**Hand-over after the visit: metal-gear hobby servo**

The customer is a consumer brand for radio-controlled models and small robots. It owns no factory and has its goods made under contract. It wants a standard-size position servo with metal gears, because its buyers strip plastic ones in trucks and robot arms. Volume is 300,000 a year. It is a cheap product, and cost weighs heavily in every choice.

**Performance**
- Stall torque of 1.08 N m at 6 V; 60° in 0.14 s at 6 V, unloaded.
- Holds 1.75 kg on a 20 mm arm for long periods.
- Turns ±90° on pulses of 0.5 to 2.5 ms at 50 Hz. Users will drive it past its range and stall it; neither may break it.
- Supply 4.8 to 7.2 V, straight from the receiver. 0 to 55 °C, dry use.

**What it must fit**
- Panel opening of 42 × 20.5 mm, with four screws of up to 4 mm on a 49 × 10 mm pattern.
- At most 30 mm deep behind the panel's face and 20 mm high in front of it.
- Output axis on the long centreline, 10.15 mm from the middle of the hole pattern, toward the lead.
- The arms on the market: 25-tooth spline, 5.9 mm across, at least 3.5 mm of it exposed, held by an M3 screw. The brand packs its own arms.
- A 300 mm lead with a three-way plug at 2.54 mm pitch, for 0.64 mm square pins.

**Other wishes**
- No more than 65 g with the lead.
- Room for the brand's label, at least 9 × 13 mm, on the face that shows when the servo is mounted.
- Every unit must centre correctly out of the bag, with no adjustment by the user.

**Design reasoning**

**What the brief asks of the gears and shafts**

At 1.08 N m a 20 mm arm pushes 1.08 / 0.02 = 54 N. The lasting load is 1.75 × 9.81 × 0.02 = 0.34 N m. The opening fixes the case at about 41 × 20 mm, so width limits every gear. Heights below are from the base, and X runs from mid-case away from the lead.

**1. Motor: a 15 × 18 mm brushed can, standing up**

It gives 21,300 rpm and 6.6 mN m at 6 V. A brushless motor would need more switches and a cleverer start, which a cheap servo can't carry. At 280:1 the output runs at 21,300 / 280 = 76 rpm, or 0.13 s per 60° before starting and friction. At 90% a mesh, stall is 6.6 × 280 × 0.9⁴ = 1.21 N m, 12% over the target, which covers the usual 10% scatter of such motors only if the meshes do reach 90%. Wound for 20,000 rpm, the same can would give 1.14 N m, and a weak one 1.14 × 0.9 = 1.03 N m, so it has 6% fewer turns, of thicker wire. The lasting load takes about 0.34 / 1.21 = 28% of the 2.8 A stall current: 0.79² × 2.03 Ω = 1.3 W in the winding.

**2. Four meshes on two pins**

Three meshes would need fewer gears. But a 32-tooth output wheel of module 0.5 is already 17 mm across, and leaves 87.5:1 for the other two. That is 94 teeth on a ten-tooth pinion: 28 mm across at module 0.3, in a 19.7 mm case.

So the steps are 10:50, 10:50, 10:35 and 10:32, at modules 0.3, 0.3, 0.4 and 0.5. Gears 1 and 3 share the centre pin, and gear 2 stands over the motor. The axes lie at X −10.15, 0.55 and 9.55. Ten-tooth pinions would be undercut, so they get a profile shift of +0.4. The first three wheels take −0.4 and keep 9 mm centres. The output wheel stays unshifted, on 10.7 mm centres, to keep its full teeth.

**3. Brass wheels, steel where the load is**

The last mesh carries 1.08 / 0.008 = 135 N over 4 mm. The output wheel's root stress is about 135 / (4 × 0.5 × 0.365) = 185 MPa, which cold-worked brass, yielding at some 360 MPa, bears. Pinions 2 and 3 turn over three times as often as the wheels they drive, so they are hardened sintered steel. Their teeth continue, cut down, along the spigot and bite into the brass wheels. The first two pinions are brass.

At stall the centre pin sees about 70 N at its lower socket, some 6 mm from the worst section: 70 × 6 / 0.33 mm³ = 1,300 MPa. This 1.5 mm pin is therefore hardened bearing steel, and the outer pin is of the same steel.

**4. An output on ball bearings**

Plain bushes are cheaper. With the arm's push added to the tooth force, the upper bearing carries up to about 103 N and the lower up to 154 N, at different positions of the arm. When the upper one is at its worst, the lower carries 94 N. At a friction of 0.12, bushes would then take 103 × 0.12 × 3 + 94 × 0.12 × 2.5 = 65 N mm, more than the 10 N mm that a motor 10% weak has in hand. An MR106 sits in the top cover, and an MR95 under the gear, on a post of the deck. Their usual static ratings are near 220 and 170 N. At 1.08 N m, a stall against a stop loads them with about 125 and 160 N. An average motor's 1.21 N m makes that 140 and 179 N, which puts the lower one over its rating; the check below weighs this.

Spline, journal and wheel are one brass piece. In its 5.2 mm neck, round the M3 thread, the shear stress is 1,080 / 24.5 mm³ = 44 MPa.

**5. Position read at the output itself**

A potentiometer lies under the deck, and its shaft passes up through the bearing's post into the gear. A magnet and sensor would need a second small board there. The split shaft is 2.08 mm over its flats and springs into a 2 mm socket, so the feedback adds no play. At the final test the controller runs gently to both stops and stores the readings, which replaces a trimmer.

**6. Stops that take a full stall**

The potentiometer covers ±110° and the command ±90°, so the stops stand at ±100°. A pin at 6 mm radius takes 1.08 / 0.006 = 180 N. Loaded about 2.2 mm above its hole, it bends at 180 × 2.2 / 0.33 = 1,200 MPa, and under a strong motor's 1.33 N m at 1,200 × 1.33 / 1.08 = 1,500 MPa, so it is a hardened roller. It meets braced ribs in the top cover, whose strength under 222 N at 55 °C must still be worked out. The controller holds a stall to 2.8 A from its start, and after 2 s cuts that to a third.

**7. A case cut across, in three pieces**

Two halves split lengthwise would cut every bearing seat and pin socket in two. Cut across, the case leaves them whole. It is PA6-GF30, with walls of mostly 1.1 mm that thin to about 0.86 mm beside the output wheel and 0.75 mm at the stepped seams.

- The top cover holds the upper bearing, the stops and the ears, so stop loads reach the mounting screws through one piece. A raised frame takes a 10.4 × 15.5 mm label.
- The middle case holds the deck, motor, potentiometer and lower sockets. A hood over the motor pinion carries the outer pin's tower, and gear 2's hollow hub stands over it.
- The bottom cover closes over the board, and fits either way round.

The top cover's centre boss reaches into wheel 3, so that the pin bears on 2.3 mm: 120 / (1.5 × 2.3) = 35 MPa.

**8. Board and lead**

The board lies across the bottom and is soldered straight to the motor's tabs, which saves two wires. Three short wires go to the potentiometer, and none crosses a moving joint. The lead leaves through a soft grommet that the low seam squeezes.

**Making, at 300,000 a year**
- Case pieces: injection moulded, with 0.5° draft on the main walls; 3° where core and cavity shut in the hood's window.
- Grommet: moulded TPE, with a slide for the lead's slot.
- First wheel: stamped from strip. Wheels 2 and 3 and the brass pinions: turned. Pinions 2 and 3: sintered. All are hobbed.
- Output gear: cold-headed, turned, hobbed, its spline broached.
- Label: die-cut PET. Board: FR4, programmed in the panel.
- Bought: motor, potentiometer, bearings, pins, screws, lead and plug.

**Assembly**
1. Press the pinions into their wheels and onto the motor, the stop pin and lower bearing into the output gear, and the upper bearing into the top cover.
2. Screw the potentiometer under the deck. Bond in the motor; a peg lets it seat at one angle only.
3. Fit the wired board and grommet, and solder the motor's tabs.
4. Lower gear 1 beside the tower, slide it 0.35 mm under, and fit both pins.
5. Add gear 2, the output gear and gear 3, with 0.3 g of grease in all.
6. Close both covers with four 2 × 32 mm screws from below. They form their threads in the top cover.
7. Let it learn its stops, test it, and stick on the label.

For service, the four screws free the top cover and the upper gears lift off; gear 1 follows once the centre pin is drawn. The motor is bonded and soldered, so it isn't replaceable.

**Check against the brief**
The faster motor asked for below isn't in the model that follows yet, and it can't be released without it.
- Stall torque: not shown, and to be tested. An average motor gives 1.21 N m, and one 10% weak 1.21 × 0.9 = 1.09 N m, which leaves only 1% in hand, on an assumed 90% a mesh. The gears' loss must be measured on a first sample, and the new winding and current limit set to cover it.
- Speed: missed by the sum, and to be tested. The motor's free speed gives 0.13 s, and starting its 5 g rotor, 10.2 mm across, adds about 65 g mm² × 2,230 rad/s / 6.6 mN m = 0.022 s, which makes 0.15 s before friction; at 4.8 V the free speed alone gives 0.164 s. The motor needs a winding for at least 24,000 rpm, and for more by as much as friction is found to cost on a first sample. For the same torque the current limit then rises to 2.8 × 24,000 / 21,300 = 3.2 A or more, over the plug's 3 A, so the plug's warmth over the 2 s before the cut must be checked too.
- Lasting load: to be tested for heat at 55 °C.
- Travel: met in the mechanism, ±90° inside stops at ±100°; that pulses of 0.5 to 2.5 ms give it is up to the firmware, and to be tested.
- Stalls and overtravel: to be tested. Left to itself at 7.2 V, a motor 10% strong would stall at 1.21 × 1.2 × 1.1 = 1.60 N m. That would bend the centre pin at 1,300 × 1.60 / 1.08 = 1,900 MPa, near what its steel bears, put some 237 N on the lower bearing, over its usual rating, and draw 2.8 × 1.2 = 3.4 A, more than the plug's 3 A. So the controller limits the current from the start of a stall to 2.8 A, which gives 1.21 N m in an average motor and still 1.09 N m in a weak one. A strong one then gives 1.21 × 1.1 = 1.33 N m, bends the pin at 1,300 × 1.33 / 1.08 = 1,600 MPa and loads the lower bearing with 160 × 1.33 / 1.08 = 197 N, still over its rating. That rating stands for a dent of a ten-thousandth of a ball's width, so the bearing may survive, but this stays open: its maker must allow 197 N or a larger one must be drawn, and it must still turn freely after repeated stalls. The blow of a running rotor on a blocked arm isn't in these sums, and must be added.
- Supply and temperature range: to be tested.
- Opening and holes: met; the case is 40.7 × 19.7 mm for 42 × 20.5, the holes 4.4 mm for screws of 4, on 49 × 10 mm. The servo tilts in, lead first. A 41 mm opening would need a notch for the grommet.
- Depth: met, 27.2 mm of 30 over the screw heads. Height in front: met, 16.8 mm of 20.
- Output position, arm, lead and plug: met; the axis is 10.15 mm from the middle of the holes, 4.1 mm of the 25-tooth, 5.9 mm spline shows for the 3.5 asked, its bore is M3, and the lead is 300 mm long, with three ways at 2.54 mm.
- Mass: met, 55 g of 65 estimated.
- Label: met, 10.4 × 15.5 mm for 9 × 13, on the top face.
- Centring: to be tested on every unit.
- Cost: not costed; parts, tools and labour must be priced before release.

Weak spots: pin sockets in two mouldings may lean the outer pin by an estimated 0.07 mm, and some module 0.3 meshes will run rough, so the moulds must bring the sockets closer in line. Output play may reach 1.6°; the brand has yet to say if that centres well enough, and if not, the shafts need closer tolerances. A heavy, unweighted arm may make the servo hunt, so the loop's gains need a first sample. The case isn't waterproof.

design.py (build123d, millimetres) builds the pieces and their assembly, and ends with product, the parts list, where each made piece names the folder of its shop programs. Its other words: bodies: what moves as one, the first standing still; joins: how the copies of a body hold; joints: a tree, each at 0 in the pose drawn; couples: gears, screws, belts and cables; cables: drawn only; order: each copy with the way it comes from, and how far; show: about six seconds of the product at work; stands: false if it is held, hung or bolted down; mounted: what a wall, door or bench holds; yearly: how many are made in a year; spec: the ratings, loads, sizes and flows of such a product; drives: what moves each axis; tools: tool points with their payload; tolerances: datums, sizes and fits that matter, by piece. Part 1 of 2:

FILE: design.py
"""Standard servo: a brushed motor, four spur meshes, a feedback potentiometer and a 25-tooth output spline."""

import math
from typing import NamedTuple

from build123d import *


# Sizes are in the servo's own frame: X along the case away from the cable end, Z from the base out along the spline.

# Case
BODY_L, BODY_W, HEIGHT = 40.7, 19.7, 42.9  # at the low seam, where the case is largest
LOW_SEAM, TOP_SEAM, SHOULDER = 4.5, 26.1, 34.7
WAIST = (LOW_SEAM + TOP_SEAM) / 2
DRAFT, BOSS_DRAFT, SHUT_DRAFT = 0.5, 1, 3
CORNER_R, EDGE_R, STEP_R, SEAM_BREAK = 1.1, 0.5, 0.2, 0.15
WALL, ROOF, INSIDE_R = 1.1, 1.2, 0.3
LIP_H, LIP_OUT, LIP_IN, LIP_PLAY = 0.7, 0.85, 1.65, 0.1  # stepped seams, from the outer face
SCREW_X, SCREW_Y, SCREW_SEAT, POST_CORE = 17.9, 7.4, 0.6, 0.9
SCREW_D, SCREW_HEAD, SCREW_HEAD_H = 2, 3.8, 1.66
SCREW_L, SCREW_POINT, SCREW_CLEAR, SCREW_PILOT, PILOT_DEPTH = 32, 1.6, 2.2, 1.6, 7.2  # two diameters of full thread in the top cover
CORNERS = [(sx, sy) for sx in (-1, 1) for sy in (-1, 1)]
SCREWS = [(sx * SCREW_X, sy * SCREW_Y) for sx, sy in CORNERS]

# Ears: the standard servo's mounting, four holes on 49 x 10.
# The servo tilts, lead first, into a panel opening of 42 x 20.5; one of 41 x 20.5 needs a notch 7.5 wide and 4 deep for the grommet.
EAR_SPAN, EAR_W, EAR_T, EAR_R = 54.6, 18.4, 2.5, 1.4
MOUNT_X, MOUNT_Y, MOUNT_D, MOUNT_SLOT = 49, 10, 4.4, 2.8
RIB_W, RIB_H, RIB_R = 1.2, 1.2, 0.35

# Gear housing on the top cover
OUTPUT_X = -10.15
HOUSING_Z, DRUM_R, BLOCK_W, BLOCK_END, BLEND_R, ARC_R = 36.7, 9.55, 17.6, 13.9, 3, 6.7
FRAME_X, FRAME_Z, FRAME_RIM, TONGUE_X, TONGUE_R, LABEL_RECESS = 1.5, 37.3, 0.7, 1, 2, 0.25
BOSS_STEPS, SHAFT_HOLE = [(13.3, 38.2), (10.8, 38.8)], 6.3
LABEL_L, LABEL_W, LABEL_T, LABEL_R = 10.4, 15.5, 0.2, 0.2
LABEL_X = (FRAME_X + BLOCK_END) / 2


class Gear(NamedTuple):
    module: float
    teeth: int
    shift: float
    face: float
    thinned: float  # its share of the mesh's backlash

    @property
    def pitch_r(self):
        return self.module * self.teeth / 2

    @property
    def tip_r(self):
        return self.pitch_r + self.module * (1 + self.shift)

    @property
    def root_r(self):
        return self.tip_r - 2.25 * self.module


# Gear train, 280:1: 21,300 rpm and 6.6 mN m at the motor give 0.13 s per 60 degrees, before starting and friction, and, greased (90% a mesh), 1.21 N m for the rated 1.08
PRESSURE_ANGLE, SHIFT = 20, 0.4
MOTOR_PINION, WHEEL_1 = Gear(0.3, 10, SHIFT, 2, 0.01), Gear(0.3, 50, -SHIFT, 1, 0.04)
PINION_1, WHEEL_2 = Gear(0.3, 10, SHIFT, 2.3, 0.01), Gear(0.3, 50, -SHIFT, 1.2, 0.04)
PINION_2, WHEEL_3 = Gear(0.4, 10, SHIFT, 3, 0.01), Gear(0.4, 35, -SHIFT, 2.5, 0.04)
PINION_3, OUTPUT_WHEEL = Gear(0.5, 10, SHIFT, 4.5, 0.01), Gear(0.5, 32, 0, 4.3, 0.03)
OUTPUT_CENTRES = 10.7  # spread by the pinion's shift, so that the brass wheel keeps its full teeth
CENTRE_X = OUTPUT_X + OUTPUT_CENTRES
OUTER_X = CENTRE_X + WHEEL_3.pitch_r + PINION_2.pitch_r
SEAT_1, SEAT_2, SEAT_3 = 2.4, 4.3, 5.4  # the wheels' reamed bores
PRESS, BITE, SPIGOT_L = 0.03, 0.04, 1.5  # what the brass pinion's plain spigot and the steel pinions' toothed ones are larger
HUB_D, HUB_BORE = 9.6, 7.5  # wheel 2's hollow hub
LEAD_IN, EDGE_BREAK = 0.3, 0.15  # the smaller on pins and thin wheels

# Levels in the gearbox, with each gear on its lower thrust face. Faces that overlap stay apart with the gears floated and rocked toward each other.
DECK_Z, THRUST_H, END_FLOAT, FACE_GAP, RIM_GAP = 24, 0.25, 0.2, 0.5, 0.6
UNDER_DECK = DECK_Z - ROOF
GEAR_1_Z = DECK_Z + THRUST_H
WHEEL_2_Z = GEAR_1_Z + WHEEL_1.face + RIM_GAP
GEAR_3_Z = GEAR_1_Z + WHEEL_1.face + PINION_1.face
WHEEL_3_Z = GEAR_3_Z + PINION_3.face
HUB_H = WHEEL_3_Z - FACE_GAP - WHEEL_2_Z
PINION_2_Z = WHEEL_2_Z + HUB_H - SPIGOT_L
OUTPUT_Z = WHEEL_3_Z - FACE_GAP - OUTPUT_WHEEL.face
MOTOR_PINION_Z = DECK_Z + 0.1

# Gear pins: each stands in round sockets at both ends. The cover's centre boss reaches down into wheel 3's bore.
PIN_D, PIN_BORE = 1.5, 1.55  # a hardened pinion's bore closes by 0.01 when it is pressed into its wheel
SPIGOT_BORE = 1.6  # the brass pinion is relieved under its spigot, which yields and closes by 0.04
PIN_GRIP, PIN_SOCKET, SOCKET_PLAY, SOCKET_FLOOR = 0.01, 1.54, 0.15, 0.85
PIN_BOSS_D, TOWER_D = 4, 3.2  # smaller than the roots of the pinions that bear on them
CENTRE_PIN_Z, CENTRE_PIN_L, OUTER_PIN_Z, OUTER_PIN_L = 21.5, 15, 27.35, 9
CENTRE_BOSS_Z, OUTER_BOSS_Z = WHEEL_3_Z + SPIGOT_L + END_FLOAT, PINION_2_Z + SPIGOT_L + PINION_2.face + END_FLOAT
SHAFT_ZONE = 0.11  # as moulded: every mesh keeps backlash at its near limit, and a contact ratio over 1 at its far one

# The hood over the motor pinion carries the outer pin's tower. Wheel 1 goes down beside the tower, and is slid under it.
HOOD_D, HOOD_FLAT, SLIDE_IN, POST_FLAT = 6.8, 1.2, 0.35, 2.55
HOOD_CEILING = OUTER_PIN_Z - SOCKET_FLOOR

# Output: the standard servo's 25-tooth spline of 5.9, with an M3 bore for the arm's screw, in one piece with its journal and wheel
SPLINE_TEETH, SPLINE_D, SPLINE_ROOT, SPLINE_L, SPLINE_LAND, SPLINE_CHAMFER = 25, 5.9, 5.25, 4.2, 0.13, 0.45
RUN_OUT_D, RUN_OUT_W = 5.2, 0.6  # a neck under the spline takes the broach's chips
ARM_SCREW, ARM_PITCH, ARM_THREAD, ARM_HOLE, ARM_SINK = 3, 0.5, 5.5, 6.5, 3.7
OUTPUT_L = HEIGHT - OUTPUT_Z
WHEEL_ROOM = 0.3  # between the output wheel and the cover's walls
BEARING_W, RING_T, RING_GAP, RELIEF_H = 2.5, 0.55, 0.1, 0.25
UPPER_BORE, UPPER_D, UPPER_Z = 6, 10, 35.2  # MR106: pressed into the cover, and slides on the journal
JOURNAL_D, COLLAR_D, UPPER_SEAT, UPPER_RELIEF = 5.99, 6.5, 9.95, 8.8
COLLAR_Z = UPPER_Z - END_FLOAT
LOWER_BORE, LOWER_D = 5, 9  # MR95: pressed into the output gear, and slides on the deck's post
POST_D, POST_SHOULDER, LOWER_SEAT, LOWER_RELIEF = 4.98, 5.8, 8.99, 7.4
SOCKET_L, SOCKET_W, SOCKET_DEPTH, SOCKET_SINK = 3.4, 2, 2.9, 3.2  # takes the potentiometer's flats
TRAVEL, STOP_ANGLE, ARM_R = 90, 100, 20  # the stops lie halfway between the commanded range and the potentiometer's ends
STOP_R, STOP_PIN_L, STOP_BORE, STOP_DEPTH = 6, 6.8, 1.48, 3.5  # the stop pin takes 180 N at the rated stall, and 222 N from a strong motor
STOP_RIB, STOP_BRACE, STOP_RIB_Z = 1.5, 3.6, 32.5

# Motor: centred by its nose, clocked and polarised by a peg in the hole beside it, and bonded in its cradle
MOTOR_D, MOTOR_L, MOTOR_SHAFT, MOTOR_PINION_BORE = 15, 18, 1.5, 1.48
MOTOR_NOSE, NOSE_BORE, MOTOR_TAIL, MOTOR_TAIL_H = 4.8, 4.82, 5, 1
PEG_Y, PEG_D, PEG_L, PEG_HOLE = 4.4, 1.5, 1.2, 1.6  # on the side of the plus tab
TAB_Y, TAB_W, TAB_T, TAB_L = 5.6, 1.4, 0.3, 2.1
CRADLE_Z, CRADLE_T, CRADLE_ANGLE, GLUE_GAP = 13, 1, 55, 0.05

# Potentiometer
POT_D, POT_H, POT_FLAT, POT_SHAFT, POT_FLATS, POT_TIP_Z = 13, 4.6, 6, 3, 2.08, 32.7
SLIT_W, SLIT_L = 0.5, 7  # the shaft's two halves spring against the socket, so the feedback has no play
POT_PLAY, POT_WALL, POT_POCKET, LUG_Y, LUG_PITCH, LUG_L = 0.05, 1, 3.5, -3.5, 2.5, 2.2
POT_SCREW_R, POT_SCREW_ANGLE, POT_SCREW_L, POT_SCREW_POINT, POT_SCREW_HEAD = 8.3, 35, 5, 0.4, 5
POT_BOSS_D, POT_CLAMP = 4, 0.2  # the boss ends short, so that the screw's head bears on the potentiometer
POT_Z = UNDER_DECK - POT_H
POT_SCREW = (OUTPUT_X + POT_SCREW_R * math.cos(math.radians(POT_SCREW_ANGLE)), POT_SCREW_R * math.sin(math.radians(POT_SCREW_ANGLE)))

# Board: its parts face the bottom cover, its capacitor stands on the other side
BOARD_L, BOARD_W, BOARD_T, BOARD_Z = 35.2, 16, 1, 4.5
BOARD_NOTCH_X, BOARD_NOTCH_Y, BOARD_R = 15, 4.5, 1
TAB_HOLE, WIRE_HOLE, TAIL_HOLE = 1.7, 0.8, 5.4
LEAD_PADS = [(-14.2, y) for y in (-2.5, 0, 2.5)]  # ground, supply, signal
POT_PADS = [(OUTPUT_X + k * LUG_PITCH, 6.4) for k in (-1, 0, 1)]
LEDGE_X, LEDGE_Y, LEDGE_T, LEDGE_GAP = 14.1, 7.3, 0.9, 0.15

# Lead, grommet and plug: the JR servo plug, three ways at 2.54 for pins of 0.64 square
CORE_D, POT_WIRE_D = 1.3, 0.8
NECK_W, NECK_H, GROMMET_TIP = 5.3, 2.6, -24
FLANGE_W, FLANGE_H, FLANGE_T, GROMMET_R = 7, 4.2, 0.9, 0.4
NECK_SQUEEZE = 0.3  # the seam squeezes the neck's walls by a fifth, onto the lead
LEAD_Z = LOW_SEAM + NECK_H / 2
PLUG_W, PLUG_L, PLUG_T, PLUG_PITCH = 7.9, 14, 2.6, 2.54
WINDOW_W, WINDOW_FROM, LATCH_FROM, LATCH_TO, LATCH_W = 6.9, 3.9, 5.8, 9.3, 1.6
WAY_W, WAY_H, PLUG_NOSE, PIN_HOLE = 1.9, 1.6, 0.8, 1.1
CONTACT_W, CONTACT_BOX, CONTACT_L, CONTACT_T = 1.6, 4.9, 10.5, 0.2
PLUG = Pos(-27.4, 18.4, 5.9) * Rot(-16, 5, 5) * Rot(Y=-90)

WINDING = [
    ((-28.3, 1.5, 7.8), (-0.4, -0.9, 0.3)), ((-29.1, 5.3, 13), (0.1, -0.8, 0.6)), ((-26.8, 8.2, 16), (0.2, -0.8, 0.6)),
    ((-21, 11.6, 18.6), (0.1, -0.8, 0.6)), ((-6.2, 11.7, 20.4), (-0.1, -0.8, 0.6)), ((8, 11.9, 22.4), (-0.1, -0.7, 0.7)),
    ((15, 12.3, 23.5), (-0.2, -0.5, 0.9)), ((22, 10.2, 23.8), (-0.4, -0.3, 0.9)), ((24.6, 0.8, 24.1), (-0.4, -0.1, 0.9)),
    ((22.5, -8.6, 22.9), (-0.2, 0, 1)), ((17, -12.9, 22.5), (-0.1, 0.2, 1)), ((0, -11.6, 21.2), (0, 0.3, 0.9)),
    ((-15.9, -12.7, 23.6), (0.2, 0.3, 0.9)), ((-22.3, -9.2, 24), (0.3, 0.1, 1)), ((-23.9, 0.4, 24), (0.3, 0, 1)),
    ((-22, 9.3, 23.5), (0.3, -0.1, 0.9)), ((-15.6, 14.2, 23), (0.4, -0.3, 0.9)), ((-3.2, 14.4, 17.4), (0.3, -0.4, 0.9)),
    ((8.2, 13.9, 15.7), (-0.1, -0.5, 0.9)), ((19.9, 12.7, 18), (-0.2, -0.3, 0.9)), ((24.8, 7, 17.5), (-0.3, -0.3, 0.9)),
    ((26.2, -0.5, 15.5), (-0.2, -0.2, 0.9)), ((24.1, -8.6, 13.2), (-0.1, -0.1, 1)), ((15, -13.4, 13.7), (0, 0, 1)),
    ((0.3, -15.3, 12.3), (-0.1, 0.3, 1)), ((-14.6, -15.3, 11.5), (0.1, 0.4, 0.9)), ((-21.2, -11, 11.4), (0.3, 0.3, 0.9)),
    ((-24.8, -4.1, 11.2), (0.3, 0.2, 0.9)),
]

STAND = Location(Plane((0, 0, EAR_SPAN / 2), x_dir=(0, 0, -1), z_dir=(0, -1, 0)))
UPRIGHT = (Align.CENTER, Align.CENTER, Align.MIN)
HANGING = (Align.CENTER, Align.CENTER, Align.MAX)


def lean(height, draft=DRAFT):
    return height * math.tan(math.radians(draft))


def case_size(z):
    """Length and width of the case at height z: it is widest at the low seam."""
    shrink = lean(abs(z - LOW_SEAM))
    return BODY_L - 2 * shrink, BODY_W - 2 * shrink


def case_plan(z):
    length, width = case_size(z)
    with BuildSketch(Plane.XY.offset(z)) as plan:
        RectangleRounded(length, width, CORNER_R + (width - BODY_W) / 2)
    return plan.sketch


def room_plan(z, wall):
    """What lies inside a wall of this thickness and the four screw posts."""
    length, width = case_size(z)
    post = POST_CORE + wall
    with BuildSketch(Plane.XY.offset(z)) as plan:
        Rectangle(length - 2 * wall, width - 2 * wall)
        with GridLocations(2 * (SCREW_X + post), 2 * (SCREW_Y + post), 2, 2):
            RectangleRounded(4 * post, 4 * post, post, mode=Mode.SUBTRACT)
        fillet([v for v in plan.vertices() if abs(v.X) > length / 2 - wall - 0.01 or abs(v.Y) > width / 2 - wall - 0.01], INSIDE_R)
    return plan.sketch


def lip(z):
    """A plug that enters the next case piece from the seam at z, with a lead-in."""
    with BuildPart() as plug:
        extrude(room_plan(z, LIP_OUT), LIP_H - LEAD_IN)
        loft([room_plan(z, LIP_OUT).moved(Pos(Z=LIP_H - LEAD_IN)), room_plan(z, LIP_OUT + LEAD_IN / 2).moved(Pos(Z=LIP_H))], ruled=True)
    return plug.part


def disc(x, y, z, d):
    with BuildSketch(Plane.XY.offset(z)) as plan:
        with Locations((x, y)):
            Circle(d / 2)
    return plan.sketch


def drafted(sketch, height, angle=DRAFT):
    """A sketch extruded up (or down, for a negative height), with walls that lean in by the angle."""
    pull = (0, 0, math.copysign(1, height))
    with BuildPart() as prisms:
        for face in sketch.faces():
            with BuildPart() as prism:
                extrude(face, abs(height), dir=pull)
                draft(prism.faces().filter_by(Plane.XY, reverse=True), Plane(face.center(), z_dir=pull), angle)
    return prisms.part


def top_rim(builder):
    return builder.faces().filter_by(Plane.XY).sort_by(Axis.Z)[-1].outer_wire().edges()


def half_section(points):
    """A turned piece's section, from (radius, height) corners."""
    with BuildSketch(Plane.XZ) as section:
        with BuildLine():
            Polyline(points, close=True)
        make_face()
    return section.sketch


def tooth_gaps(gear, z):
    """The gaps between involute teeth at height z, with a tooth on +X."""
    pressure = math.radians(PRESSURE_ANGLE)
    base_r, foot_r = gear.pitch_r * math.cos(pressure), gear.root_r + 0.25 * gear.module
    start_r = max(base_r, foot_r)
    thickness = gear.module * (math.pi / 2 + 2 * gear.shift * math.tan(pressure)) - gear.thinned

    def flank(r):
        roll = math.acos(base_r / min(max(r, base_r), gear.tip_r))
        angle = math.pi / gear.teeth - thickness / (2 * gear.pitch_r) - math.tan(pressure) + pressure + math.tan(roll) - roll
        return r * math.cos(angle), r * math.sin(angle)

    with BuildSketch() as gap:
        with BuildLine():
            Spline([flank(start_r + (gear.tip_r + 0.005 - start_r) * (k / 4) ** 1.5) for k in range(5)])
            if start_r > foot_r:
                Line(flank(foot_r), flank(start_r))
            Polyline(flank(gear.tip_r + 0.005), flank(gear.tip_r + gear.module), (gear.tip_r + gear.module, 0))
            mirror(about=Plane.XZ)
            x, y = flank(foot_r)
            ThreePointArc((x, y), (gear.root_r, 0), (x, -y))
        make_face()
    with BuildSketch(Plane.XY.offset(z)) as gaps:
        with PolarLocations(0, gear.teeth, start_angle=180 / gear.teeth):
            add(gap.sketch)
    return gaps.sketch


def gear_housing():
    """The raised part of the top cover: drum, neck, arc over gear 2, label frame and the steps round the spline."""
    foot = SHOULDER - 2 * EDGE_R
    with BuildPart() as housing:
        with BuildSketch(Plane.XY.offset(foot), mode=Mode.PRIVATE) as drum:
            with Locations((OUTPUT_X, 0)):
                Circle(DRUM_R)
                Rectangle(LABEL_X - OUTPUT_X, BLOCK_W, align=(Align.MIN, Align.CENTER))
            fillet([v for v in drum.vertices() if OUTPUT_X < v.X < FRAME_X], BLEND_R)
        add(drafted(drum.sketch, HOUSING_Z - foot))
        fillet(top_rim(housing), STEP_R)
        with BuildPart() as arc:
            add(drafted(disc(OUTER_X, 0, foot, 2 * ARC_R), HOUSING_Z - foot, BOSS_DRAFT))
            fillet(top_rim(arc), STEP_R)
        with BuildPart() as frame:
            with BuildSketch(Plane.XY.offset(foot), mode=Mode.PRIVATE) as outline:
                with Locations((LABEL_X, 0)):
                    RectangleRounded(BLOCK_END - FRAME_X, BLOCK_W, EDGE_R)
                with Locations((TONGUE_X, 0)):
                    Circle(TONGUE_R)
                fillet([v for v in outline.vertices() if 0.1 < abs(v.Y) < TONGUE_R], INSIDE_R)
            add(drafted(outline.sketch, FRAME_Z - foot))
            fillet(top_rim(frame), STEP_R)
            with BuildSketch(Plane.XY.offset(FRAME_Z)):
                with Locations((LABEL_X, 0)):
                    RectangleRounded(BLOCK_END - FRAME_X - 2 * FRAME_RIM, BLOCK_W - 2 * FRAME_RIM, INSIDE_R)
            extrude(amount=-LABEL_RECESS, mode=Mode.SUBTRACT)
        for d, z in BOSS_STEPS:
            with BuildPart() as step:
                add(drafted(disc(OUTPUT_X, 0, HOUSING_Z, d), z - HOUSING_Z, BOSS_DRAFT))
                fillet(top_rim(step), STEP_R)
    return housing.part


def gear_room():
    """The hollow of the top cover, with its rebate, bearing seat, pin sockets, stop ribs and screw pilots."""
    ledge, ceiling = SHOULDER - ROOF, HOUSING_Z - ROOF
    with BuildPart() as room:
        add(drafted(room_plan(TOP_SEAM, WALL), ledge - TOP_SEAM))
        add(drafted(disc(OUTPUT_X, 0, TOP_SEAM, 2 * (OUTPUT_WHEEL.tip_r + WHEEL_ROOM)), ledge - TOP_SEAM))
        extrude(room_plan(TOP_SEAM, LIP_OUT - LIP_PLAY), LIP_H + 2 * LIP_PLAY)
        with BuildSketch(Plane.XY.offset(ledge), mode=Mode.PRIVATE) as upper:
            with Locations((OUTPUT_X, 0)):
                Circle(DRUM_R - ROOF)
                Rectangle(BLOCK_END - WALL - OUTPUT_X, BLOCK_W - 2 * WALL, align=(Align.MIN, Align.CENTER))
            with Locations((OUTER_X, 0)):
                Circle(ARC_R - WALL)
        add(drafted(upper.sketch, ceiling - ledge, BOSS_DRAFT))
        with BuildSketch(Plane.XY.offset(ceiling), mode=Mode.PRIVATE) as stops:
            with Locations((OUTPUT_X + PIN_D / 2 - STOP_R * math.cos(math.radians(STOP_ANGLE)), 0)):
                with GridLocations(0, BODY_W, 1, 2):
                    RectangleRounded(STOP_RIB, BODY_W - UPPER_D - 2 * LEAD_IN, INSIDE_R, align=(Align.MIN, Align.CENTER))
                with GridLocations(0, UPPER_D + 2 * LEAD_IN + STOP_RIB + 0.2, 1, 2):
                    RectangleRounded(STOP_BRACE, STOP_RIB, INSIDE_R, align=(Align.MIN, Align.CENTER))
        add(drafted(stops.sketch, STOP_RIB_Z - ceiling), mode=Mode.SUBTRACT)
        for x, d, mouth, top in ((CENTRE_X, PIN_BOSS_D, CENTRE_BOSS_Z, CENTRE_PIN_Z + CENTRE_PIN_L), (OUTER_X, TOWER_D, OUTER_BOSS_Z, OUTER_PIN_Z + OUTER_PIN_L)):
            add(drafted(disc(x, 0, ceiling, d), mouth - ceiling, BOSS_DRAFT), mode=Mode.SUBTRACT)
            with Locations((x, 0, mouth)):
                Cylinder(PIN_SOCKET / 2, top + SOCKET_PLAY - mouth, align=UPRIGHT)
                Cone(PIN_SOCKET / 2 + LEAD_IN, PIN_SOCKET / 2, LEAD_IN, align=UPRIGHT)
        with Locations((OUTPUT_X, 0, ceiling)):
            Cone(UPPER_SEAT / 2 + LEAD_IN / 2, UPPER_SEAT / 2, LEAD_IN, align=UPRIGHT)
            for d, top in ((UPPER_SEAT, UPPER_Z + BEARING_W), (UPPER_RELIEF, UPPER_Z + BEARING_W + RELIEF_H), (SHAFT_HOLE, BOSS_STEPS[-1][1])):
                Cylinder(d / 2, top - ceiling, align=UPRIGHT)
        with Locations([(x, y, TOP_SEAM) for x, y in SCREWS]):
            Cylinder(SCREW_PILOT / 2, PILOT_DEPTH, align=UPRIGHT)
            Cone(SCREW_CLEAR / 2, SCREW_PILOT / 2, 0.4, align=UPRIGHT)
    return room.part


def make_top_cover():
    ear_top = TOP_SEAM + EAR_T
    with BuildPart() as cover:
        add(drafted(case_plan(TOP_SEAM), SHOULDER - TOP_SEAM))
        fillet(top_rim(cover), EDGE_R)
        add(gear_housing())
        with BuildPart() as ears:
            with BuildSketch(Plane.XY.offset(TOP_SEAM), mode=Mode.PRIVATE) as outline:
                RectangleRounded(EAR_SPAN, EAR_W, EAR_R)
                with GridLocations(MOUNT_X, MOUNT_Y, 2, 2):
                    Circle(MOUNT_D / 2, mode=Mode.SUBTRACT)
                with GridLocations(EAR_SPAN, MOUNT_Y, 2, 2):
                    Rectangle(EAR_SPAN - MOUNT_X, MOUNT_SLOT, mode=Mode.SUBTRACT)
                fillet([v for v in outline.vertices() if abs(abs(abs(v.Y) - MOUNT_Y / 2) - MOUNT_SLOT / 2) < 0.01], INSIDE_R)
            add(drafted(outline.sketch, EAR_T))
            fillet(top_rim(ears), STEP_R)
        with BuildPart() as ribs:
            with BuildSketch(Plane.XZ):
                root, tip = BODY_L / 2 - WALL / 2, EAR_SPAN / 2 - EDGE_R
                Polygon((-tip, ear_top - EDGE_R), (tip, ear_top - EDGE_R), (tip, ear_top), (root, ear_top + RIB_H), (-root, ear_top + RIB_H), (-tip, ear_top), align=None)
            extrude(amount=RIB_W / 2, both=True)
            fillet([e for e in ribs.edges() if abs(e.center().Y) > 0 and e.center().Z > ear_top], RIB_R)
        add(gear_room(), mode=Mode.SUBTRACT)
    return cover.part


def pot_plan(z, grow):
    with BuildSketch(Plane.XY.offset(z)) as plan:
        Circle(POT_D / 2 + grow)
        with Locations((0, -POT_FLAT - grow)):
            Rectangle(POT_D, POT_D, align=(Align.CENTER, Align.MAX), mode=Mode.SUBTRACT)
    return plan.sketch


def grommet_notch(reach):
    """The notch in the middle case's end wall, running out to X = -reach."""
    with BuildPart() as notch:
        with BuildSketch(Plane.YZ.offset(-reach)):
            with Locations((0, LOW_SEAM)):
                Trapezoid(NECK_W + 2 * lean(NECK_H, SHUT_DRAFT), NECK_H, 90 - SHUT_DRAFT, align=(Align.CENTER, Align.MIN))
        extrude(amount=reach - SCREW_X)
    return notch.part


def motor_room():
    """The hollow of the middle case, round the motor's cradle, the potentiometer's pocket and the board's ledges."""
    cradle_r = MOTOR_D / 2 + GLUE_GAP + CRADLE_T / 2
    cradle_x = OUTER_X - cradle_r * math.cos(math.radians(CRADLE_ANGLE))
    cradle_y = cradle_r * math.sin(math.radians(CRADLE_ANGLE))
    with BuildPart() as room:
        add(drafted(room_plan(LOW_SEAM, WALL), UNDER_DECK - LOW_SEAM))
        with BuildSketch(Plane.XY.offset(UNDER_DECK), mode=Mode.PRIVATE) as cradle:
            with Locations((OUTER_X, 0)):
                Circle(cradle_r + CRADLE_T / 2)
            with Locations((cradle_x + CRADLE_T / 2, 0)):
                Rectangle(BODY_L, BODY_W, align=(Align.MIN, Align.CENTER), mode=Mode.SUBTRACT)
                Rectangle(CRADLE_T, BODY_W, align=(Align.MAX, Align.CENTER))
            with Locations((OUTER_X, 0)):
                Rectangle(BODY_L / 2 - OUTER_X, CRADLE_T, align=(Align.MIN, Align.CENTER))
                Circle(cradle_r - CRADLE_T / 2, mode=Mode.SUBTRACT)
        add(drafted(cradle.sketch, CRADLE_Z - UNDER_DECK), mode=Mode.SUBTRACT)
        with BuildPart(mode=Mode.SUBTRACT):  # the centre pin's boss, hollowed to the motor's side
            add(drafted(disc(CENTRE_X, 0, UNDER_DECK, PIN_BOSS_D), CENTRE_PIN_Z - SOCKET_FLOOR - UNDER_DECK, BOSS_DRAFT))
            extrude(disc(OUTER_X, 0, UNDER_DECK, MOTOR_D + CRADLE_T), -MOTOR_L, mode=Mode.SUBTRACT)
        with BuildPart(mode=Mode.SUBTRACT) as peg:
            extrude(disc(OUTER_X, PEG_Y, UNDER_DECK, PEG_D), -PEG_L)
            chamfer(peg.faces().sort_by(Axis.Z)[0].edges(), LEAD_IN)
        with Locations((OUTER_X, 0, UNDER_DECK)):
            Cone(NOSE_BORE / 2 + LEAD_IN, NOSE_BORE / 2, LEAD_IN, align=UPRIGHT)
            Cylinder(NOSE_BORE / 2, ROOF, align=UPRIGHT)
        add(drafted(disc(OUTER_X, 0, DECK_Z, NOSE_BORE), HOOD_CEILING - DECK_Z, SHUT_DRAFT))
        with BuildPart(mode=Mode.SUBTRACT):
            mouth = UNDER_DECK - POT_POCKET
            add(drafted(pot_plan(UNDER_DECK, POT_PLAY + POT_WALL).moved(Pos(X=OUTPUT_X)), -POT_POCKET, BOSS_DRAFT))
            loft([pot_plan(z, grow).moved(Pos(X=OUTPUT_X)) for z, grow in ((mouth, POT_PLAY + LEAD_IN), (mouth + 2 * LEAD_IN, 0))], ruled=True, mode=Mode.SUBTRACT)
        add(drafted(disc(*POT_SCREW, UNDER_DECK, POT_BOSS_D), POT_CLAMP - POT_H, BOSS_DRAFT), mode=Mode.SUBTRACT)
        add(drafted(pot_plan(UNDER_DECK, POT_PLAY).moved(Pos(X=OUTPUT_X)), -POT_H, -DRAFT))
        extrude(disc(*POT_SCREW, POT_Z, SCREW_PILOT), DECK_Z - POT_Z)
        add(drafted(disc(OUTPUT_X, 0, UNDER_DECK, POT_SHAFT + 0.3), OUTPUT_Z + BEARING_W - UNDER_DECK))
        with BuildSketch(Plane.XY.offset(BOARD_Z), mode=Mode.PRIVATE) as ledges:
            with Locations([(x, side * BODY_W / 2) for x in (-LEDGE_X, 0) for side in (-1, 1)]):
                Rectangle(LEDGE_T, BODY_W - 2 * LEDGE_Y)
        add(drafted(ledges.sketch, UNDER_DECK - BOARD_Z, -DRAFT), mode=Mode.SUBTRACT)
        with BuildPart():
            extrude(room_plan(LOW_SEAM, LIP_OUT - LIP_PLAY), LIP_H + 2 * LIP_PLAY)
            extrude(room_plan(LOW_SEAM, LIP_IN + LIP_PLAY), LIP_H + 2 * LIP_PLAY, mode=Mode.SUBTRACT)
        with Locations([(x, y, LOW_SEAM) for x, y in SCREWS]):
            Cone(SCREW_CLEAR / 2 + lean(WAIST - LOW_SEAM), SCREW_CLEAR / 2, WAIST - LOW_SEAM, align=UPRIGHT)
    return room.part


def make_middle_case():
    with BuildPart() as case:
        add(drafted(case_plan(LOW_SEAM), TOP_SEAM - LOW_SEAM))
        chamfer(top_rim(case), SEAM_BREAK)
        # The gear deck, inside a lip that locates the top cover
        add(lip(TOP_SEAM))
        add(drafted(room_plan(TOP_SEAM, LIP_IN).moved(Pos(Z=LIP_H)), DECK_Z - TOP_SEAM - LIP_H), mode=Mode.SUBTRACT)
        with BuildSketch(Plane.XY.offset(DECK_Z), mode=Mode.PRIVATE) as shoulder:
            with Locations((OUTPUT_X, 0)):
                Circle(POST_SHOULDER / 2)
            with Locations((OUTPUT_X + POST_FLAT, 0)):
                Rectangle(POST_SHOULDER, POST_SHOULDER, align=(Align.MIN, Align.CENTER), mode=Mode.SUBTRACT)
        add(drafted(shoulder.sketch, OUTPUT_Z - DECK_Z))
        with BuildSketch(Plane.XY.offset(DECK_Z), mode=Mode.PRIVATE) as ribs:  # they brace the bearing's post against the lip
            with Locations((OUTPUT_X, 0)):
                Rectangle(RIB_W, BODY_W - 2 * LIP_IN + LIP_PLAY)
                Rectangle(BODY_L / 2 - LIP_IN + OUTPUT_X, RIB_W, align=(Align.MAX, Align.CENTER))
        add(drafted(ribs.sketch, TOP_SEAM + LIP_H - LEAD_IN - DECK_Z))
        with BuildPart() as post:
            extrude(disc(OUTPUT_X, 0, OUTPUT_Z, POST_D), BEARING_W)
            chamfer(top_rim(post), LEAD_IN)
        extrude(disc(CENTRE_X, 0, DECK_Z, PIN_BOSS_D), THRUST_H)
        # The hood is flat toward wheel 1, which reaches the motor pinion through its window
        with BuildSketch(Plane.XY.offset(DECK_Z), mode=Mode.PRIVATE) as hood:
            with Locations((OUTER_X, 0)):
                Circle(HOOD_D / 2)
            with Locations((OUTER_X - HOOD_FLAT, 0)):
                Rectangle(HOOD_D, HOOD_D, align=(Align.MAX, Align.CENTER), mode=Mode.SUBTRACT)
        add(drafted(hood.sketch, HOOD_CEILING + ROOF - DECK_Z))
        add(drafted(disc(OUTER_X, 0, HOOD_CEILING, TOWER_D), PINION_2_Z - HOOD_CEILING))
        add(motor_room(), mode=Mode.SUBTRACT)
        add(grommet_notch(BODY_L), mode=Mode.SUBTRACT)
        hole_r = (PIN_D - PIN_GRIP) / 2
        for x, floor, mouth in ((CENTRE_X, CENTRE_PIN_Z, GEAR_1_Z), (OUTER_X, OUTER_PIN_Z, PINION_2_Z)):
            with Locations((x, 0, mouth)):
                Cylinder(hole_r, mouth - floor, align=HANGING, mode=Mode.SUBTRACT)
                Cone(hole_r, hole_r + LEAD_IN, LEAD_IN, align=HANGING, mode=Mode.SUBTRACT)
        with Locations([(x, y, WAIST) for x, y in SCREWS]):
            Cone(SCREW_CLEAR / 2, SCREW_CLEAR / 2 + lean(TOP_SEAM - WAIST), TOP_SEAM - WAIST, align=UPRIGHT, mode=Mode.SUBTRACT)
    return case.part


def make_bottom_cover():
    with BuildPart() as cover:
        add(drafted(case_plan(LOW_SEAM), -LOW_SEAM))
        fillet(cover.faces().sort_by(Axis.Z)[0].edges(), EDGE_R)
        chamfer(top_rim(cover), SEAM_BREAK)
        # A lip that enters the middle case, and ledges under the board. Both ends are alike and parted for the grommet, so it fits either way round
        add(lip(LOW_SEAM))
        with Locations((0, 0, LOW_SEAM)), GridLocations(BODY_L, 0, 2, 1):
            Box(4 * LIP_IN, FLANGE_W + 0.4, LIP_H, align=UPRIGHT, mode=Mode.SUBTRACT)
        extrude(room_plan(LOW_SEAM, LIP_IN), LIP_H, mode=Mode.SUBTRACT)
        add(drafted(room_plan(LOW_SEAM, LIP_IN), ROOF - LOW_SEAM), mode=Mode.SUBTRACT)
        with BuildSketch(Plane.XY.offset(ROOF), mode=Mode.PRIVATE) as ledges:
            with GridLocations(LEDGE_X, 2 * (LEDGE_Y + WALL), 3, 2):
                Rectangle(LEDGE_T, 2 * WALL)
        add(drafted(ledges.sketch, BOARD_Z - BOARD_T - LEDGE_GAP - ROOF))
        # Seats for the screw heads, open to the corners
        seat = SCREW_HEAD / 2 + 0.15
        with BuildSketch(Plane.XY.offset(SCREW_SEAT)):
            with GridLocations(2 * (SCREW_X + seat), 2 * (SCREW_Y + seat), 2, 2):
                RectangleRounded(4 * seat, 4 * seat, seat)
        extrude(amount=-SCREW_SEAT, mode=Mode.SUBTRACT)
        with Locations(SCREWS):
            Cylinder(SCREW_CLEAR / 2, LOW_SEAM, align=UPRIGHT, mode=Mode.SUBTRACT)
    return cover.part


def make_label():
    with BuildPart() as label:
        with BuildSketch():
            RectangleRounded(LABEL_L, LABEL_W, LABEL_R)
        extrude(amount=LABEL_T)
    return label.part


def bore_section(d, bottom, top, lead_in=EDGE_BREAK):
    """The corners of a through bore with a lead-in at each end, from the top down."""
    return [(d / 2 + lead_in, top), (d / 2, top - lead_in), (d / 2, bottom + lead_in), (d / 2 + lead_in, bottom)]


def make_motor_pinion():
    gear = MOTOR_PINION
    with BuildPart() as pinion:
        revolve(half_section([(gear.tip_r, 0), (gear.tip_r, gear.face), *bore_section(MOTOR_PINION_BORE, 0, gear.face)]), Axis.Z)
        extrude(tooth_gaps(gear, 0), gear.face, dir=(0, 0, 1), mode=Mode.SUBTRACT)
    return pinion.part


def make_pinion_1():
    gear, r, spigot = PINION_1, (SEAT_1 + PRESS) / 2, WHEEL_1.face
    top, relief = spigot + gear.face, spigot + EDGE_BREAK
    with BuildPart() as pinion:  # its plain spigot is pressed into its wheel
        revolve(half_section([
            (SPIGOT_BORE / 2, 0), (r - EDGE_BREAK / 2, 0), (r, EDGE_BREAK), (r, spigot), (gear.tip_r, spigot), (gear.tip_r, top),
            (PIN_BORE / 2 + LEAD_IN, top), (PIN_BORE / 2, top - LEAD_IN), (PIN_BORE / 2, relief), (SPIGOT_BORE / 2, relief)]), Axis.Z)
        extrude(tooth_gaps(gear, spigot), gear.face, dir=(0, 0, 1), mode=Mode.SUBTRACT)
    return pinion.part


def spigot_section(d):
    """The corners of a steel pinion's spigot, from its end to its shoulder."""
    return [(d / 2 - LEAD_IN / 3, 0), (d / 2, LEAD_IN), (d / 2, SPIGOT_L)]


def steel_pinion(gear, seat):
    """Its teeth run on, cut down, along the spigot, and bite into the brass wheel like a knurl."""
    top = SPIGOT_L + gear.face
    with BuildPart() as pinion:
        revolve(half_section([*spigot_section(seat + BITE), (gear.tip_r, SPIGOT_L), (gear.tip_r, top), *bore_section(PIN_BORE, 0, top, LEAD_IN)]), Axis.Z)
        extrude(tooth_gaps(gear, 0), top, dir=(0, 0, 1), mode=Mode.SUBTRACT)
    return pinion.part


def make_pinion_2():
    return steel_pinion(PINION_2, SEAT_2)


def make_pinion_3():
    return steel_pinion(PINION_3, SEAT_3)


def plain_wheel(gear, seat):
    with BuildPart() as wheel:
        revolve(half_section([(gear.tip_r, 0), (gear.tip_r, gear.face), *bore_section(seat, 0, gear.face)]), Axis.Z)
        extrude(tooth_gaps(gear, 0), gear.face, dir=(0, 0, 1), mode=Mode.SUBTRACT)
    return wheel.part


def make_wheel_1():
    return plain_wheel(WHEEL_1, SEAT_1)


def make_wheel_2():
    gear, ceiling = WHEEL_2, HUB_H - SPIGOT_L
    with BuildPart() as wheel:  # its hollow hub stands over the motor's hood
        revolve(half_section([
            (HUB_BORE / 2, 0), (gear.tip_r, 0), (gear.tip_r, gear.face), (HUB_D / 2, gear.face), (HUB_D / 2, HUB_H - LEAD_IN), (HUB_D / 2 - LEAD_IN, HUB_H),
            (SEAT_2 / 2 + EDGE_BREAK, HUB_H), (SEAT_2 / 2, HUB_H - EDGE_BREAK), (SEAT_2 / 2, ceiling), (HUB_BORE / 2, ceiling)]), Axis.Z)
        extrude(tooth_gaps(gear, 0), gear.face, dir=(0, 0, 1), mode=Mode.SUBTRACT)
    return wheel.part


def make_wheel_3():
    return plain_wheel(WHEEL_3, SEAT_3)


def spline_outline():
    """The corners of the spline's section: straight flanks, with a land on each tip and root."""
    pitch = 2 * math.pi / SPLINE_TEETH
    corners = [(d / 2, (k + middle) * pitch + side * SPLINE_LAND / d) for k in range(SPLINE_TEETH) for d, middle in ((SPLINE_D, 0), (SPLINE_ROOT, 0.5)) for side in (-1, 1)]
    return [(r * math.cos(angle), r * math.sin(angle)) for r, angle in corners]


def make_output_gear():
    gear, top, collar, floor = OUTPUT_WHEEL, OUTPUT_L, COLLAR_Z - OUTPUT_Z, BEARING_W + RELIEF_H
    spline, neck, r, tap_drill = top - SPLINE_L, top - SPLINE_L - RUN_OUT_W, SPLINE_D / 2, (ARM_SCREW - ARM_PITCH) / 2
    with BuildPart() as output:
        with BuildSketch(Plane.XY.offset(spline)):
            Polygon(*spline_outline(), align=None)
        extrude(amount=SPLINE_L)
        revolve(half_section([(r - SPLINE_CHAMFER, top), (r + SPLINE_CHAMFER, top - 2 * SPLINE_CHAMFER), (r + SPLINE_CHAMFER, top)]), Axis.Z, mode=Mode.SUBTRACT)
        revolve(half_section([  # wheel, collar, journal and neck
            (0, floor + (SOCKET_SINK - SOCKET_W) / 2), (SOCKET_W / 2, floor + (SOCKET_SINK - SOCKET_W) / 2), (SOCKET_SINK / 2, floor),
            (LOWER_RELIEF / 2, floor), (LOWER_RELIEF / 2, BEARING_W), (LOWER_SEAT / 2, BEARING_W), (LOWER_SEAT / 2, LEAD_IN), (LOWER_SEAT / 2 + LEAD_IN, 0),
            (gear.tip_r, 0), (gear.tip_r, gear.face), (COLLAR_D / 2, gear.face), (COLLAR_D / 2, collar),
            (JOURNAL_D / 2, collar), (JOURNAL_D / 2, neck - LEAD_IN), (JOURNAL_D / 2 - LEAD_IN / 2, neck), (RUN_OUT_D / 2, neck), (RUN_OUT_D / 2, spline), (0, spline)]), Axis.Z)
        revolve(half_section([
            (0, top), (ARM_SINK / 2, top), (ARM_SCREW / 2, top - (ARM_SINK - ARM_SCREW) / 2), (ARM_SCREW / 2, top - ARM_THREAD),
            (tap_drill, top - ARM_THREAD), (tap_drill, top - ARM_HOLE), (0, top - ARM_HOLE - lean(tap_drill, 31))]), Axis.Z, mode=Mode.SUBTRACT)
        extrude(tooth_gaps(gear, 0), gear.face, dir=(0, 0, 1), mode=Mode.SUBTRACT)
        with BuildSketch(Plane.XY.offset(floor)):
            RectangleRounded(SOCKET_L, SOCKET_W, INSIDE_R)
        extrude(amount=SOCKET_DEPTH, mode=Mode.SUBTRACT)
        with Locations((-STOP_R, 0, gear.face)):  # the stop pin stands on the floor of a blind hole
            CounterSinkHole(STOP_BORE / 2, STOP_BORE / 2 + EDGE_BREAK, STOP_DEPTH, 90)
    return output.part


def grommet_bore(past=0):
    with BuildPart() as bore:
        with BuildSketch(Plane.YZ.offset(WALL + FLANGE_T + past)):
            SlotOverall(3 * CORE_D, CORE_D)
        extrude(amount=GROMMET_TIP + case_size(LEAD_Z)[0] / 2 - WALL - FLANGE_T - 2 * past)
    return bore.part


def make_grommet():
    """Its origin lies on the lead, in the outer face of the case."""
    with BuildPart() as grommet:
        with BuildSketch(Plane.YZ.offset(GROMMET_TIP + case_size(LEAD_Z)[0] / 2)):
            RectangleRounded(NECK_W, NECK_H, 2 * GROMMET_R)
        with BuildSketch(Plane.YZ.offset(-FLANGE_T)):
            RectangleRounded(NECK_W + 0.7, NECK_H + 0.7, 2 * GROMMET_R)
        loft()
        for x, length, width, height in ((-FLANGE_T, FLANGE_T, FLANGE_W, FLANGE_H), (0, WALL, NECK_W, NECK_H + NECK_SQUEEZE), (WALL, FLANGE_T, FLANGE_W, NECK_H)):
            with BuildSketch(Plane.YZ.offset(x)):  # flange, neck and inner flange
                RectangleRounded(width, height, GROMMET_R)
            extrude(amount=length)
        add(grommet_bore(), mode=Mode.SUBTRACT)
    return grommet.part


def board_outline():
    with BuildSketch() as outline:
        Rectangle(BOARD_L, BOARD_W)
        with GridLocations(2 * BOARD_NOTCH_X + BOARD_W, 2 * BOARD_NOTCH_Y + BOARD_W, 2, 2):
            RectangleRounded(BOARD_W, BOARD_W, BOARD_R, mode=Mode.SUBTRACT)
    return outline.sketch


def make_board():
    with BuildPart() as board:
        extrude(board_outline(), BOARD_T)
        with BuildSketch():
            with Locations((OUTER_X, 0)):
                Circle(TAIL_HOLE / 2)
                with GridLocations(0, 2 * TAB_Y, 1, 2):
                    Circle(TAB_HOLE / 2)
            with Locations([(x, -y) for x, y in LEAD_PADS + POT_PADS]):
                Circle(WIRE_HOLE / 2)
        extrude(amount=BOARD_T, mode=Mode.SUBTRACT)
    return board.part


def make_motor_can():
    """Its origin lies in the front face."""
    with BuildPart() as can:
        Cylinder(MOTOR_D / 2, MOTOR_L, align=HANGING)
        fillet(top_rim(can), EDGE_R)
        Cylinder(MOTOR_NOSE / 2, ROOF - 0.1, align=UPRIGHT)
        chamfer(top_rim(can), EDGE_BREAK)
        with Locations((0, 0, -MOTOR_L)):
            Cylinder(MOTOR_TAIL / 2, MOTOR_TAIL_H, align=HANGING)
            with GridLocations(0, 2 * TAB_Y, 1, 2):
                Box(TAB_W, TAB_T, TAB_L, align=HANGING)
        with Locations((0, 0, -0.5)):
            Cylinder(5.4, MOTOR_L - 2, align=HANGING, mode=Mode.SUBTRACT)
        extrude(disc(0, PEG_Y, 0, PEG_HOLE), -PEG_L, mode=Mode.SUBTRACT)
        with Locations((0, 0, -MOTOR_L - 0.3)):
            Cylinder(MOTOR_SHAFT / 2 + 0.02, 2 * MOTOR_L, align=UPRIGHT, mode=Mode.SUBTRACT)
    return can.part


def make_motor_rotor():
    with BuildPart() as rotor:  # shaft, three-pole armature and commutator
        with Locations((0, 0, -MOTOR_L - 0.25)):
            Cylinder(MOTOR_SHAFT / 2, MOTOR_L + 0.25 + MOTOR_PINION_Z + MOTOR_PINION.face - UNDER_DECK, align=UPRIGHT)
        chamfer(top_rim(rotor), EDGE_BREAK)
        with BuildSketch(Plane.XY.offset(-2)):
            Circle(5.1)
            with PolarLocations(5.1, 3):
                Rectangle(4, 1.4, mode=Mode.SUBTRACT)
        extrude(amount=-10.5)
        with Locations((0, 0, -0.55)):
            Cylinder(1.6, MOTOR_L - 2.1, align=HANGING)
    return rotor.part


def make_pot_body():
    with BuildPart() as body:
        extrude(pot_plan(0, 0), POT_H)
        chamfer(top_rim(body), LEAD_IN)
        with Locations((0, LUG_Y)), GridLocations(LUG_PITCH, 0, 3, 1):
            Box(1.2, 0.3, LUG_L, align=HANGING)
        with Locations((0, 0, 1.5)):
            Cylinder(5, 1.6, align=UPRIGHT, mode=Mode.SUBTRACT)
            Cylinder(POT_SHAFT / 2 + 0.02, POT_H, align=UPRIGHT, mode=Mode.SUBTRACT)
    return body.part

def make_pot_shaft():
    tip = POT_TIP_Z - POT_Z
    with BuildPart() as shaft:  # with its wiper disc
        with Locations((0, 0, 1.55)):
            Cylinder(4.8, 1.5, align=UPRIGHT)
            Cylinder(POT_SHAFT / 2, tip - 1.55, align=UPRIGHT)
        with Locations((0, 0, tip)), GridLocations(0, POT_FLATS + POT_SHAFT, 1, 2):
            Box(POT_SHAFT, POT_SHAFT, POT_TIP_Z - OUTPUT_Z - BEARING_W, align=HANGING, mode=Mode.SUBTRACT)
        chamfer(top_rim(shaft), LEAD_IN)
        with Locations((0, 0, tip)):
            Box(2 * POT_SHAFT, SLIT_W, SLIT_L, align=HANGING, mode=Mode.SUBTRACT)
    return shaft.part


def ring(bore, outside, width):
    with BuildPart() as part:
        Cylinder(outside / 2, width, align=UPRIGHT)
        Cylinder(bore / 2, width, align=UPRIGHT, mode=Mode.SUBTRACT)
        chamfer(part.edges().filter_by(GeomType.CIRCLE), 0.1)
    return part.part


def make_bearing_inner():
    return ring(LOWER_BORE, LOWER_BORE + 2 * RING_T, BEARING_W)


def make_bearing_outer():
    return ring(LOWER_BORE + 2 * (RING_T + RING_GAP), LOWER_D, BEARING_W)


def make_upper_bearing_inner():
    return ring(UPPER_BORE, UPPER_BORE + 2 * RING_T, BEARING_W)


def make_upper_bearing_outer():
    return ring(UPPER_BORE + 2 * (RING_T + RING_GAP), UPPER_D, BEARING_W)


def dowel(length):
    with BuildPart() as pin:
        Cylinder(PIN_D / 2, length, align=UPRIGHT)
        chamfer(pin.edges().filter_by(GeomType.CIRCLE), EDGE_BREAK)
    return pin.part


def make_centre_pin():
    return dowel(CENTRE_PIN_L)


def make_outer_pin():
    return dowel(OUTER_PIN_L)


def make_stop_pin():
    return dowel(STOP_PIN_L)


def tapping_screw(length, point, head):
    """A cross-recessed pan head screw for plastics; point: the length of its taper; head: the corners of its rim and crown."""
    r, height = SCREW_D / 2, head[-1][1]
    with BuildPart() as screw:
        revolve(half_section([(0, -length), (r - point / 2, -length), (r, point - length), (r, 0), *head, (0, height)]), Axis.Z)
        for plane in (Plane.XZ, Plane.YZ):
            with BuildSketch(plane):
                Polygon((-0.3, height - 1.1), (0.3, height - 1.1), (1.1, height), (-1.1, height), align=None)
            extrude(amount=0.25, both=True, mode=Mode.SUBTRACT)
    return screw.part


def make_case_screw():
    return tapping_screw(SCREW_L, SCREW_POINT, [(SCREW_HEAD / 2, 0), (SCREW_HEAD / 2, 0.96), (1.3, SCREW_HEAD_H)])


def make_pot_screw():
    return tapping_screw(POT_SCREW_L, POT_SCREW_POINT, [(POT_SCREW_HEAD / 2, 0), (POT_SCREW_HEAD / 2, 0.5), (1.75, 0.5), (1.75, 1.1), (1.3, SCREW_HEAD_H)])


def make_plug_housing():
    """Its origin lies in the mating face; the latches are on +Z."""
    back = (Align.CENTER, Align.MAX, Align.CENTER)
    skin = (Align.CENTER, Align.MAX, Align.MIN)
    with BuildPart() as housing:
        Box(PLUG_W, PLUG_L, PLUG_T, align=back)
        fillet(housing.edges().filter_by(Axis.Y), STEP_R)
        with GridLocations(PLUG_PITCH, 0, 3, 1):
            Box(PIN_HOLE, PLUG_L, PIN_HOLE, align=back, mode=Mode.SUBTRACT)
            with Locations((0, -PLUG_NOSE)):
                Box(WAY_W, PLUG_L, WAY_H, align=back, mode=Mode.SUBTRACT)
        chamfer([e for wire in housing.faces().sort_by(Axis.Y)[-1].inner_wires() for e in wire.edges()], 0.3)
        with Locations((0, -WINDOW_FROM, WAY_H / 2 - 0.3)):
            Box(WINDOW_W, LATCH_FROM - WINDOW_FROM, PLUG_T, align=skin, mode=Mode.SUBTRACT)
        with BuildSketch(Plane.XY.offset(WAY_H / 2 - 0.3)):
            with Locations((0, -(LATCH_FROM + LATCH_TO) / 2)):
                Rectangle(WINDOW_W + 0.1, LATCH_TO - LATCH_FROM)
                with GridLocations(PLUG_PITCH, 0, 3, 1):
                    Rectangle(LATCH_W, PLUG_L, mode=Mode.SUBTRACT)
        extrude(amount=PLUG_T, mode=Mode.SUBTRACT)
    return housing.part


def make_plug_contact():
    back = (Align.CENTER, Align.MAX, Align.CENTER)
    with BuildPart() as contact:  # a socket, and behind it the channel that is crimped on the core
        Box(CONTACT_W, CONTACT_L, WAY_H, align=back)
        Box(CONTACT_W - 2 * CONTACT_T, CONTACT_L, WAY_H - 2 * CONTACT_T, align=back, mode=Mode.SUBTRACT)
        with Locations((0, -CONTACT_BOX, WAY_H / 2)):
            Box(CONTACT_W, CONTACT_L, WAY_H, align=back, mode=Mode.SUBTRACT)
    return contact.part


def at(x, y, z):
    return [round(v, 3) for v in (STAND * Pos(x, y, z)).position]


def way(x, y, z):
    return [round(a - b, 3) for a, b in zip(at(x, y, z), at(0, 0, 0))]


def lead_core(side, pad):
    """One core of the ribbon, from its pad on the board to its contact; side is 1 for brown, 0 for red and -1 for orange."""
    exit_point, plug_back = Vector(GROMMET_TIP, 0, LEAD_Z), (PLUG * Pos(Y=-PLUG_L)).position
    ahead = Plane(PLUG).y_dir
    middle = [exit_point, *(Vector(point) for point, _ in WINDING), plug_back]
    route = [((*pad, BOARD_Z), (-1, -0.25 * pad[1] / 2.5, 0.8)), ((-SCREW_X - 0.6, -side * CORE_D, LEAD_Z), (-1, 0, 0)), ((GROMMET_TIP, -side * CORE_D, LEAD_Z), (-1, 0, 0))]
    for before, point, after, (_, across) in zip(middle, middle[1:], middle[2:], WINDING):
        along = ((point - before).normalized() + (after - point).normalized()).normalized()
        across = (Vector(across) - along * along.dot(Vector(across))).normalized()
        route.append((point + across * side * CORE_D, along))
    route += [((PLUG * Pos(side * PLUG_PITCH, -depth)).position, ahead) for depth in (PLUG_L, PLUG_NOSE + CONTACT_L - 1)]
    return [["case", at(*point), way(*along)] for point, along in route]


def pot_wire(pad):
    """From a lug to its pad, folded once so that the board can be lifted out for soldering."""
    x, lug_z, fold = pad[0], POT_Z - LUG_L, (pad[1] - LUG_Y) / 4
    down, across, up = way(0, 0, -1), way(0, 1, 0), way(0, 0, 1)
    route = [(0, 0, down), (0, 1, down), (1, 2, across), (2, 1, up), (3, 0, across), (4, 1, down)]  # in folds, from the lug
    return [*(["case", at(x, LUG_Y + i * fold, lug_z - k * fold), along] for i, k, along in route), ["case", at(*pad, BOARD_Z), down]]


if __name__ == "__main__":
    case_screw, contact = make_case_screw(), make_plug_contact()
    assembly = Compound(children=[
        STAND * make_middle_case(),  # Middle case-1
        STAND * make_top_cover(),  # Top cover-1
        STAND * make_bottom_cover(),  # Bottom cover-1
        STAND * Pos(LABEL_X, 0, FRAME_Z - LABEL_RECESS) * make_label(),  # Label-1
        *[STAND * Pos(x, y, SCREW_SEAT) * Rot(X=180) * case_screw for x, y in SCREWS],  # Case screw
        STAND * Pos(OUTER_X, 0, UNDER_DECK) * make_motor_can(),  # Motor can-1
        STAND * Pos(OUTER_X, 0, UNDER_DECK) * make_motor_rotor(),  # Motor rotor-1
        STAND * Pos(OUTER_X, 0, MOTOR_PINION_Z) * make_motor_pinion(),  # Motor pinion-1
        STAND * Pos(CENTRE_X, 0, CENTRE_PIN_Z) * make_centre_pin(),  # Centre pin-1
        STAND * Pos(OUTER_X, 0, OUTER_PIN_Z) * make_outer_pin(),  # Outer pin-1
        STAND * Pos(CENTRE_X, 0, GEAR_1_Z) * Rot(Z=180 / WHEEL_1.teeth) * make_wheel_1(),  # First wheel-1
        STAND * Pos(CENTRE_X, 0, GEAR_1_Z) * make_pinion_1(),  # First pinion-1
        STAND * Pos(OUTER_X, 0, WHEEL_2_Z) * Rot(Z=180 / WHEEL_2.teeth) * make_wheel_2(),  # Second wheel-1
        STAND * Pos(OUTER_X, 0, PINION_2_Z) * Rot(Z=180 / PINION_2.teeth) * make_pinion_2(),  # Second pinion-1
        STAND * Pos(CENTRE_X, 0, WHEEL_3_Z) * make_wheel_3(),  # Third wheel-1
        STAND * Pos(CENTRE_X, 0, WHEEL_3_Z + SPIGOT_L) * Rot(X=180) * Rot(Z=180 / PINION_3.teeth) * make_pinion_3(),  # Third pinion-1
        STAND * Pos(OUTPUT_X, 0, OUTPUT_Z) * make_output_gear(),  # Output gear-1
        STAND * Pos(OUTPUT_X - STOP_R, 0, OUTPUT_Z + OUTPUT_WHEEL.face - STOP_DEPTH) * make_stop_pin(),  # Stop pin-1
        STAND * Pos(OUTPUT_X, 0, UPPER_Z) * make_upper_bearing_inner(),  # Upper bearing inner ring-1
        STAND * Pos(OUTPUT_X, 0, UPPER_Z) * make_upper_bearing_outer(),  # Upper bearing outer ring-1
        STAND * Pos(OUTPUT_X, 0, OUTPUT_Z) * make_bearing_inner(),  # Bearing inner ring-1
        STAND * Pos(OUTPUT_X, 0, OUTPUT_Z) * make_bearing_outer(),  # Bearing outer ring-1
        STAND * Pos(OUTPUT_X, 0, POT_Z) * make_pot_body(),  # Potentiometer-1
        STAND * Pos(OUTPUT_X, 0, POT_Z) * make_pot_shaft(),  # Potentiometer shaft-1
        STAND * Pos(*POT_SCREW, POT_Z) * Rot(X=180) * make_pot_screw(),  # Potentiometer screw-1
        STAND * Pos(0, 0, BOARD_Z) * Rot(X=180) * make_board(),  # Control board-1
        STAND * Pos(-case_size(LEAD_Z)[0] / 2, 0, LEAD_Z) * make_grommet(),  # Grommet-1
        STAND * PLUG * make_plug_housing(),  # Plug housing-1
        *[STAND * PLUG * Pos(side * PLUG_PITCH, -PLUG_NOSE) * contact for side in (1, 0, -1)],  # Plug contact
    ])

UP, DOWN = way(0, 0, 1), way(0, 0, -1)
MOTOR = "brushed DC motor 15 x 18, 6 V, 21300 rpm, 2.03 ohm, stall 6.6 mN m at 2.8 A"
POTENTIOMETER = "servo potentiometer 5k, 13 mm, 220 degrees, split shaft with two flats"
BEARING, UPPER_BEARING = "ball bearing MR95 5x9x2.5", "ball bearing MR106 6x10x2.5"
SERVO_PLUG = "JR servo plug, 3 ways at 2.54 mm, 3 A, with crimp contacts"
GREASE = "synthetic gear grease, NLGI 2"  # 0.3 g in all
CASE = {"material": "PA6-GF30", "finish": "black plastic"}
BRASS = {"material": "brass C360", "finish": "brass"}
STEEL = {"material": "sintered steel", "finish": "steel"}

product = {
    "name": "Metal gear hobby servo",
    "yearly": 300000,
    "pieces": {
        "Top cover": {"folder": "top_cover", **CASE},
        "Middle case": {"folder": "middle_case", **CASE},
        "Bottom cover": {"folder": "bottom_cover", **CASE},
        "Label": {"folder": "label", "material": "PET", "finish": "#a94fe0 plastic"},
        "Grommet": {"folder": "grommet", "material": "TPE", "finish": "black rubber"},
        "Motor pinion": {"folder": "motor_pinion", **BRASS},
        "First wheel": {"folder": "first_wheel", "material": "brass C260", "finish": "brass"},
        "First pinion": {"folder": "first_pinion", **BRASS},
        "Second wheel": {"folder": "second_wheel", **BRASS},
        "Second pinion": {"folder": "second_pinion", **STEEL},
        "Third wheel": {"folder": "third_wheel", **BRASS},
        "Third pinion": {"folder": "third_pinion", **STEEL},
        "Output gear": {"folder": "output_gear", "material": "brass C260", "finish": "brass",
                        "threads": [{"male": False, "d": ARM_SCREW, "pitch": ARM_PITCH, "from": [0, 0, OUTPUT_L], "to": [0, 0, OUTPUT_L - ARM_THREAD]}]},
        "Control board": {"folder": "control_board", "material": "FR4", "finish": "green"},
        "Case screw": {"bought": f"TAPPING {SCREW_D}x{SCREW_L}", "finish": "nickel"},
        "Potentiometer screw": {"bought": f"washer-head tapping screw {SCREW_D}x{POT_SCREW_L}", "material": "steel", "finish": "nickel", "grams": 0.2,
                                "threads": [{"male": True, "d": SCREW_D, "pitch": -0.6, "from": [0, 0, 0], "to": [0, 0, -POT_SCREW_L]}]},
        "Centre pin": {"bought": f"hardened ground pin {PIN_D} h6 x {CENTRE_PIN_L}", "material": "bearing steel 100Cr6", "finish": "steel"},
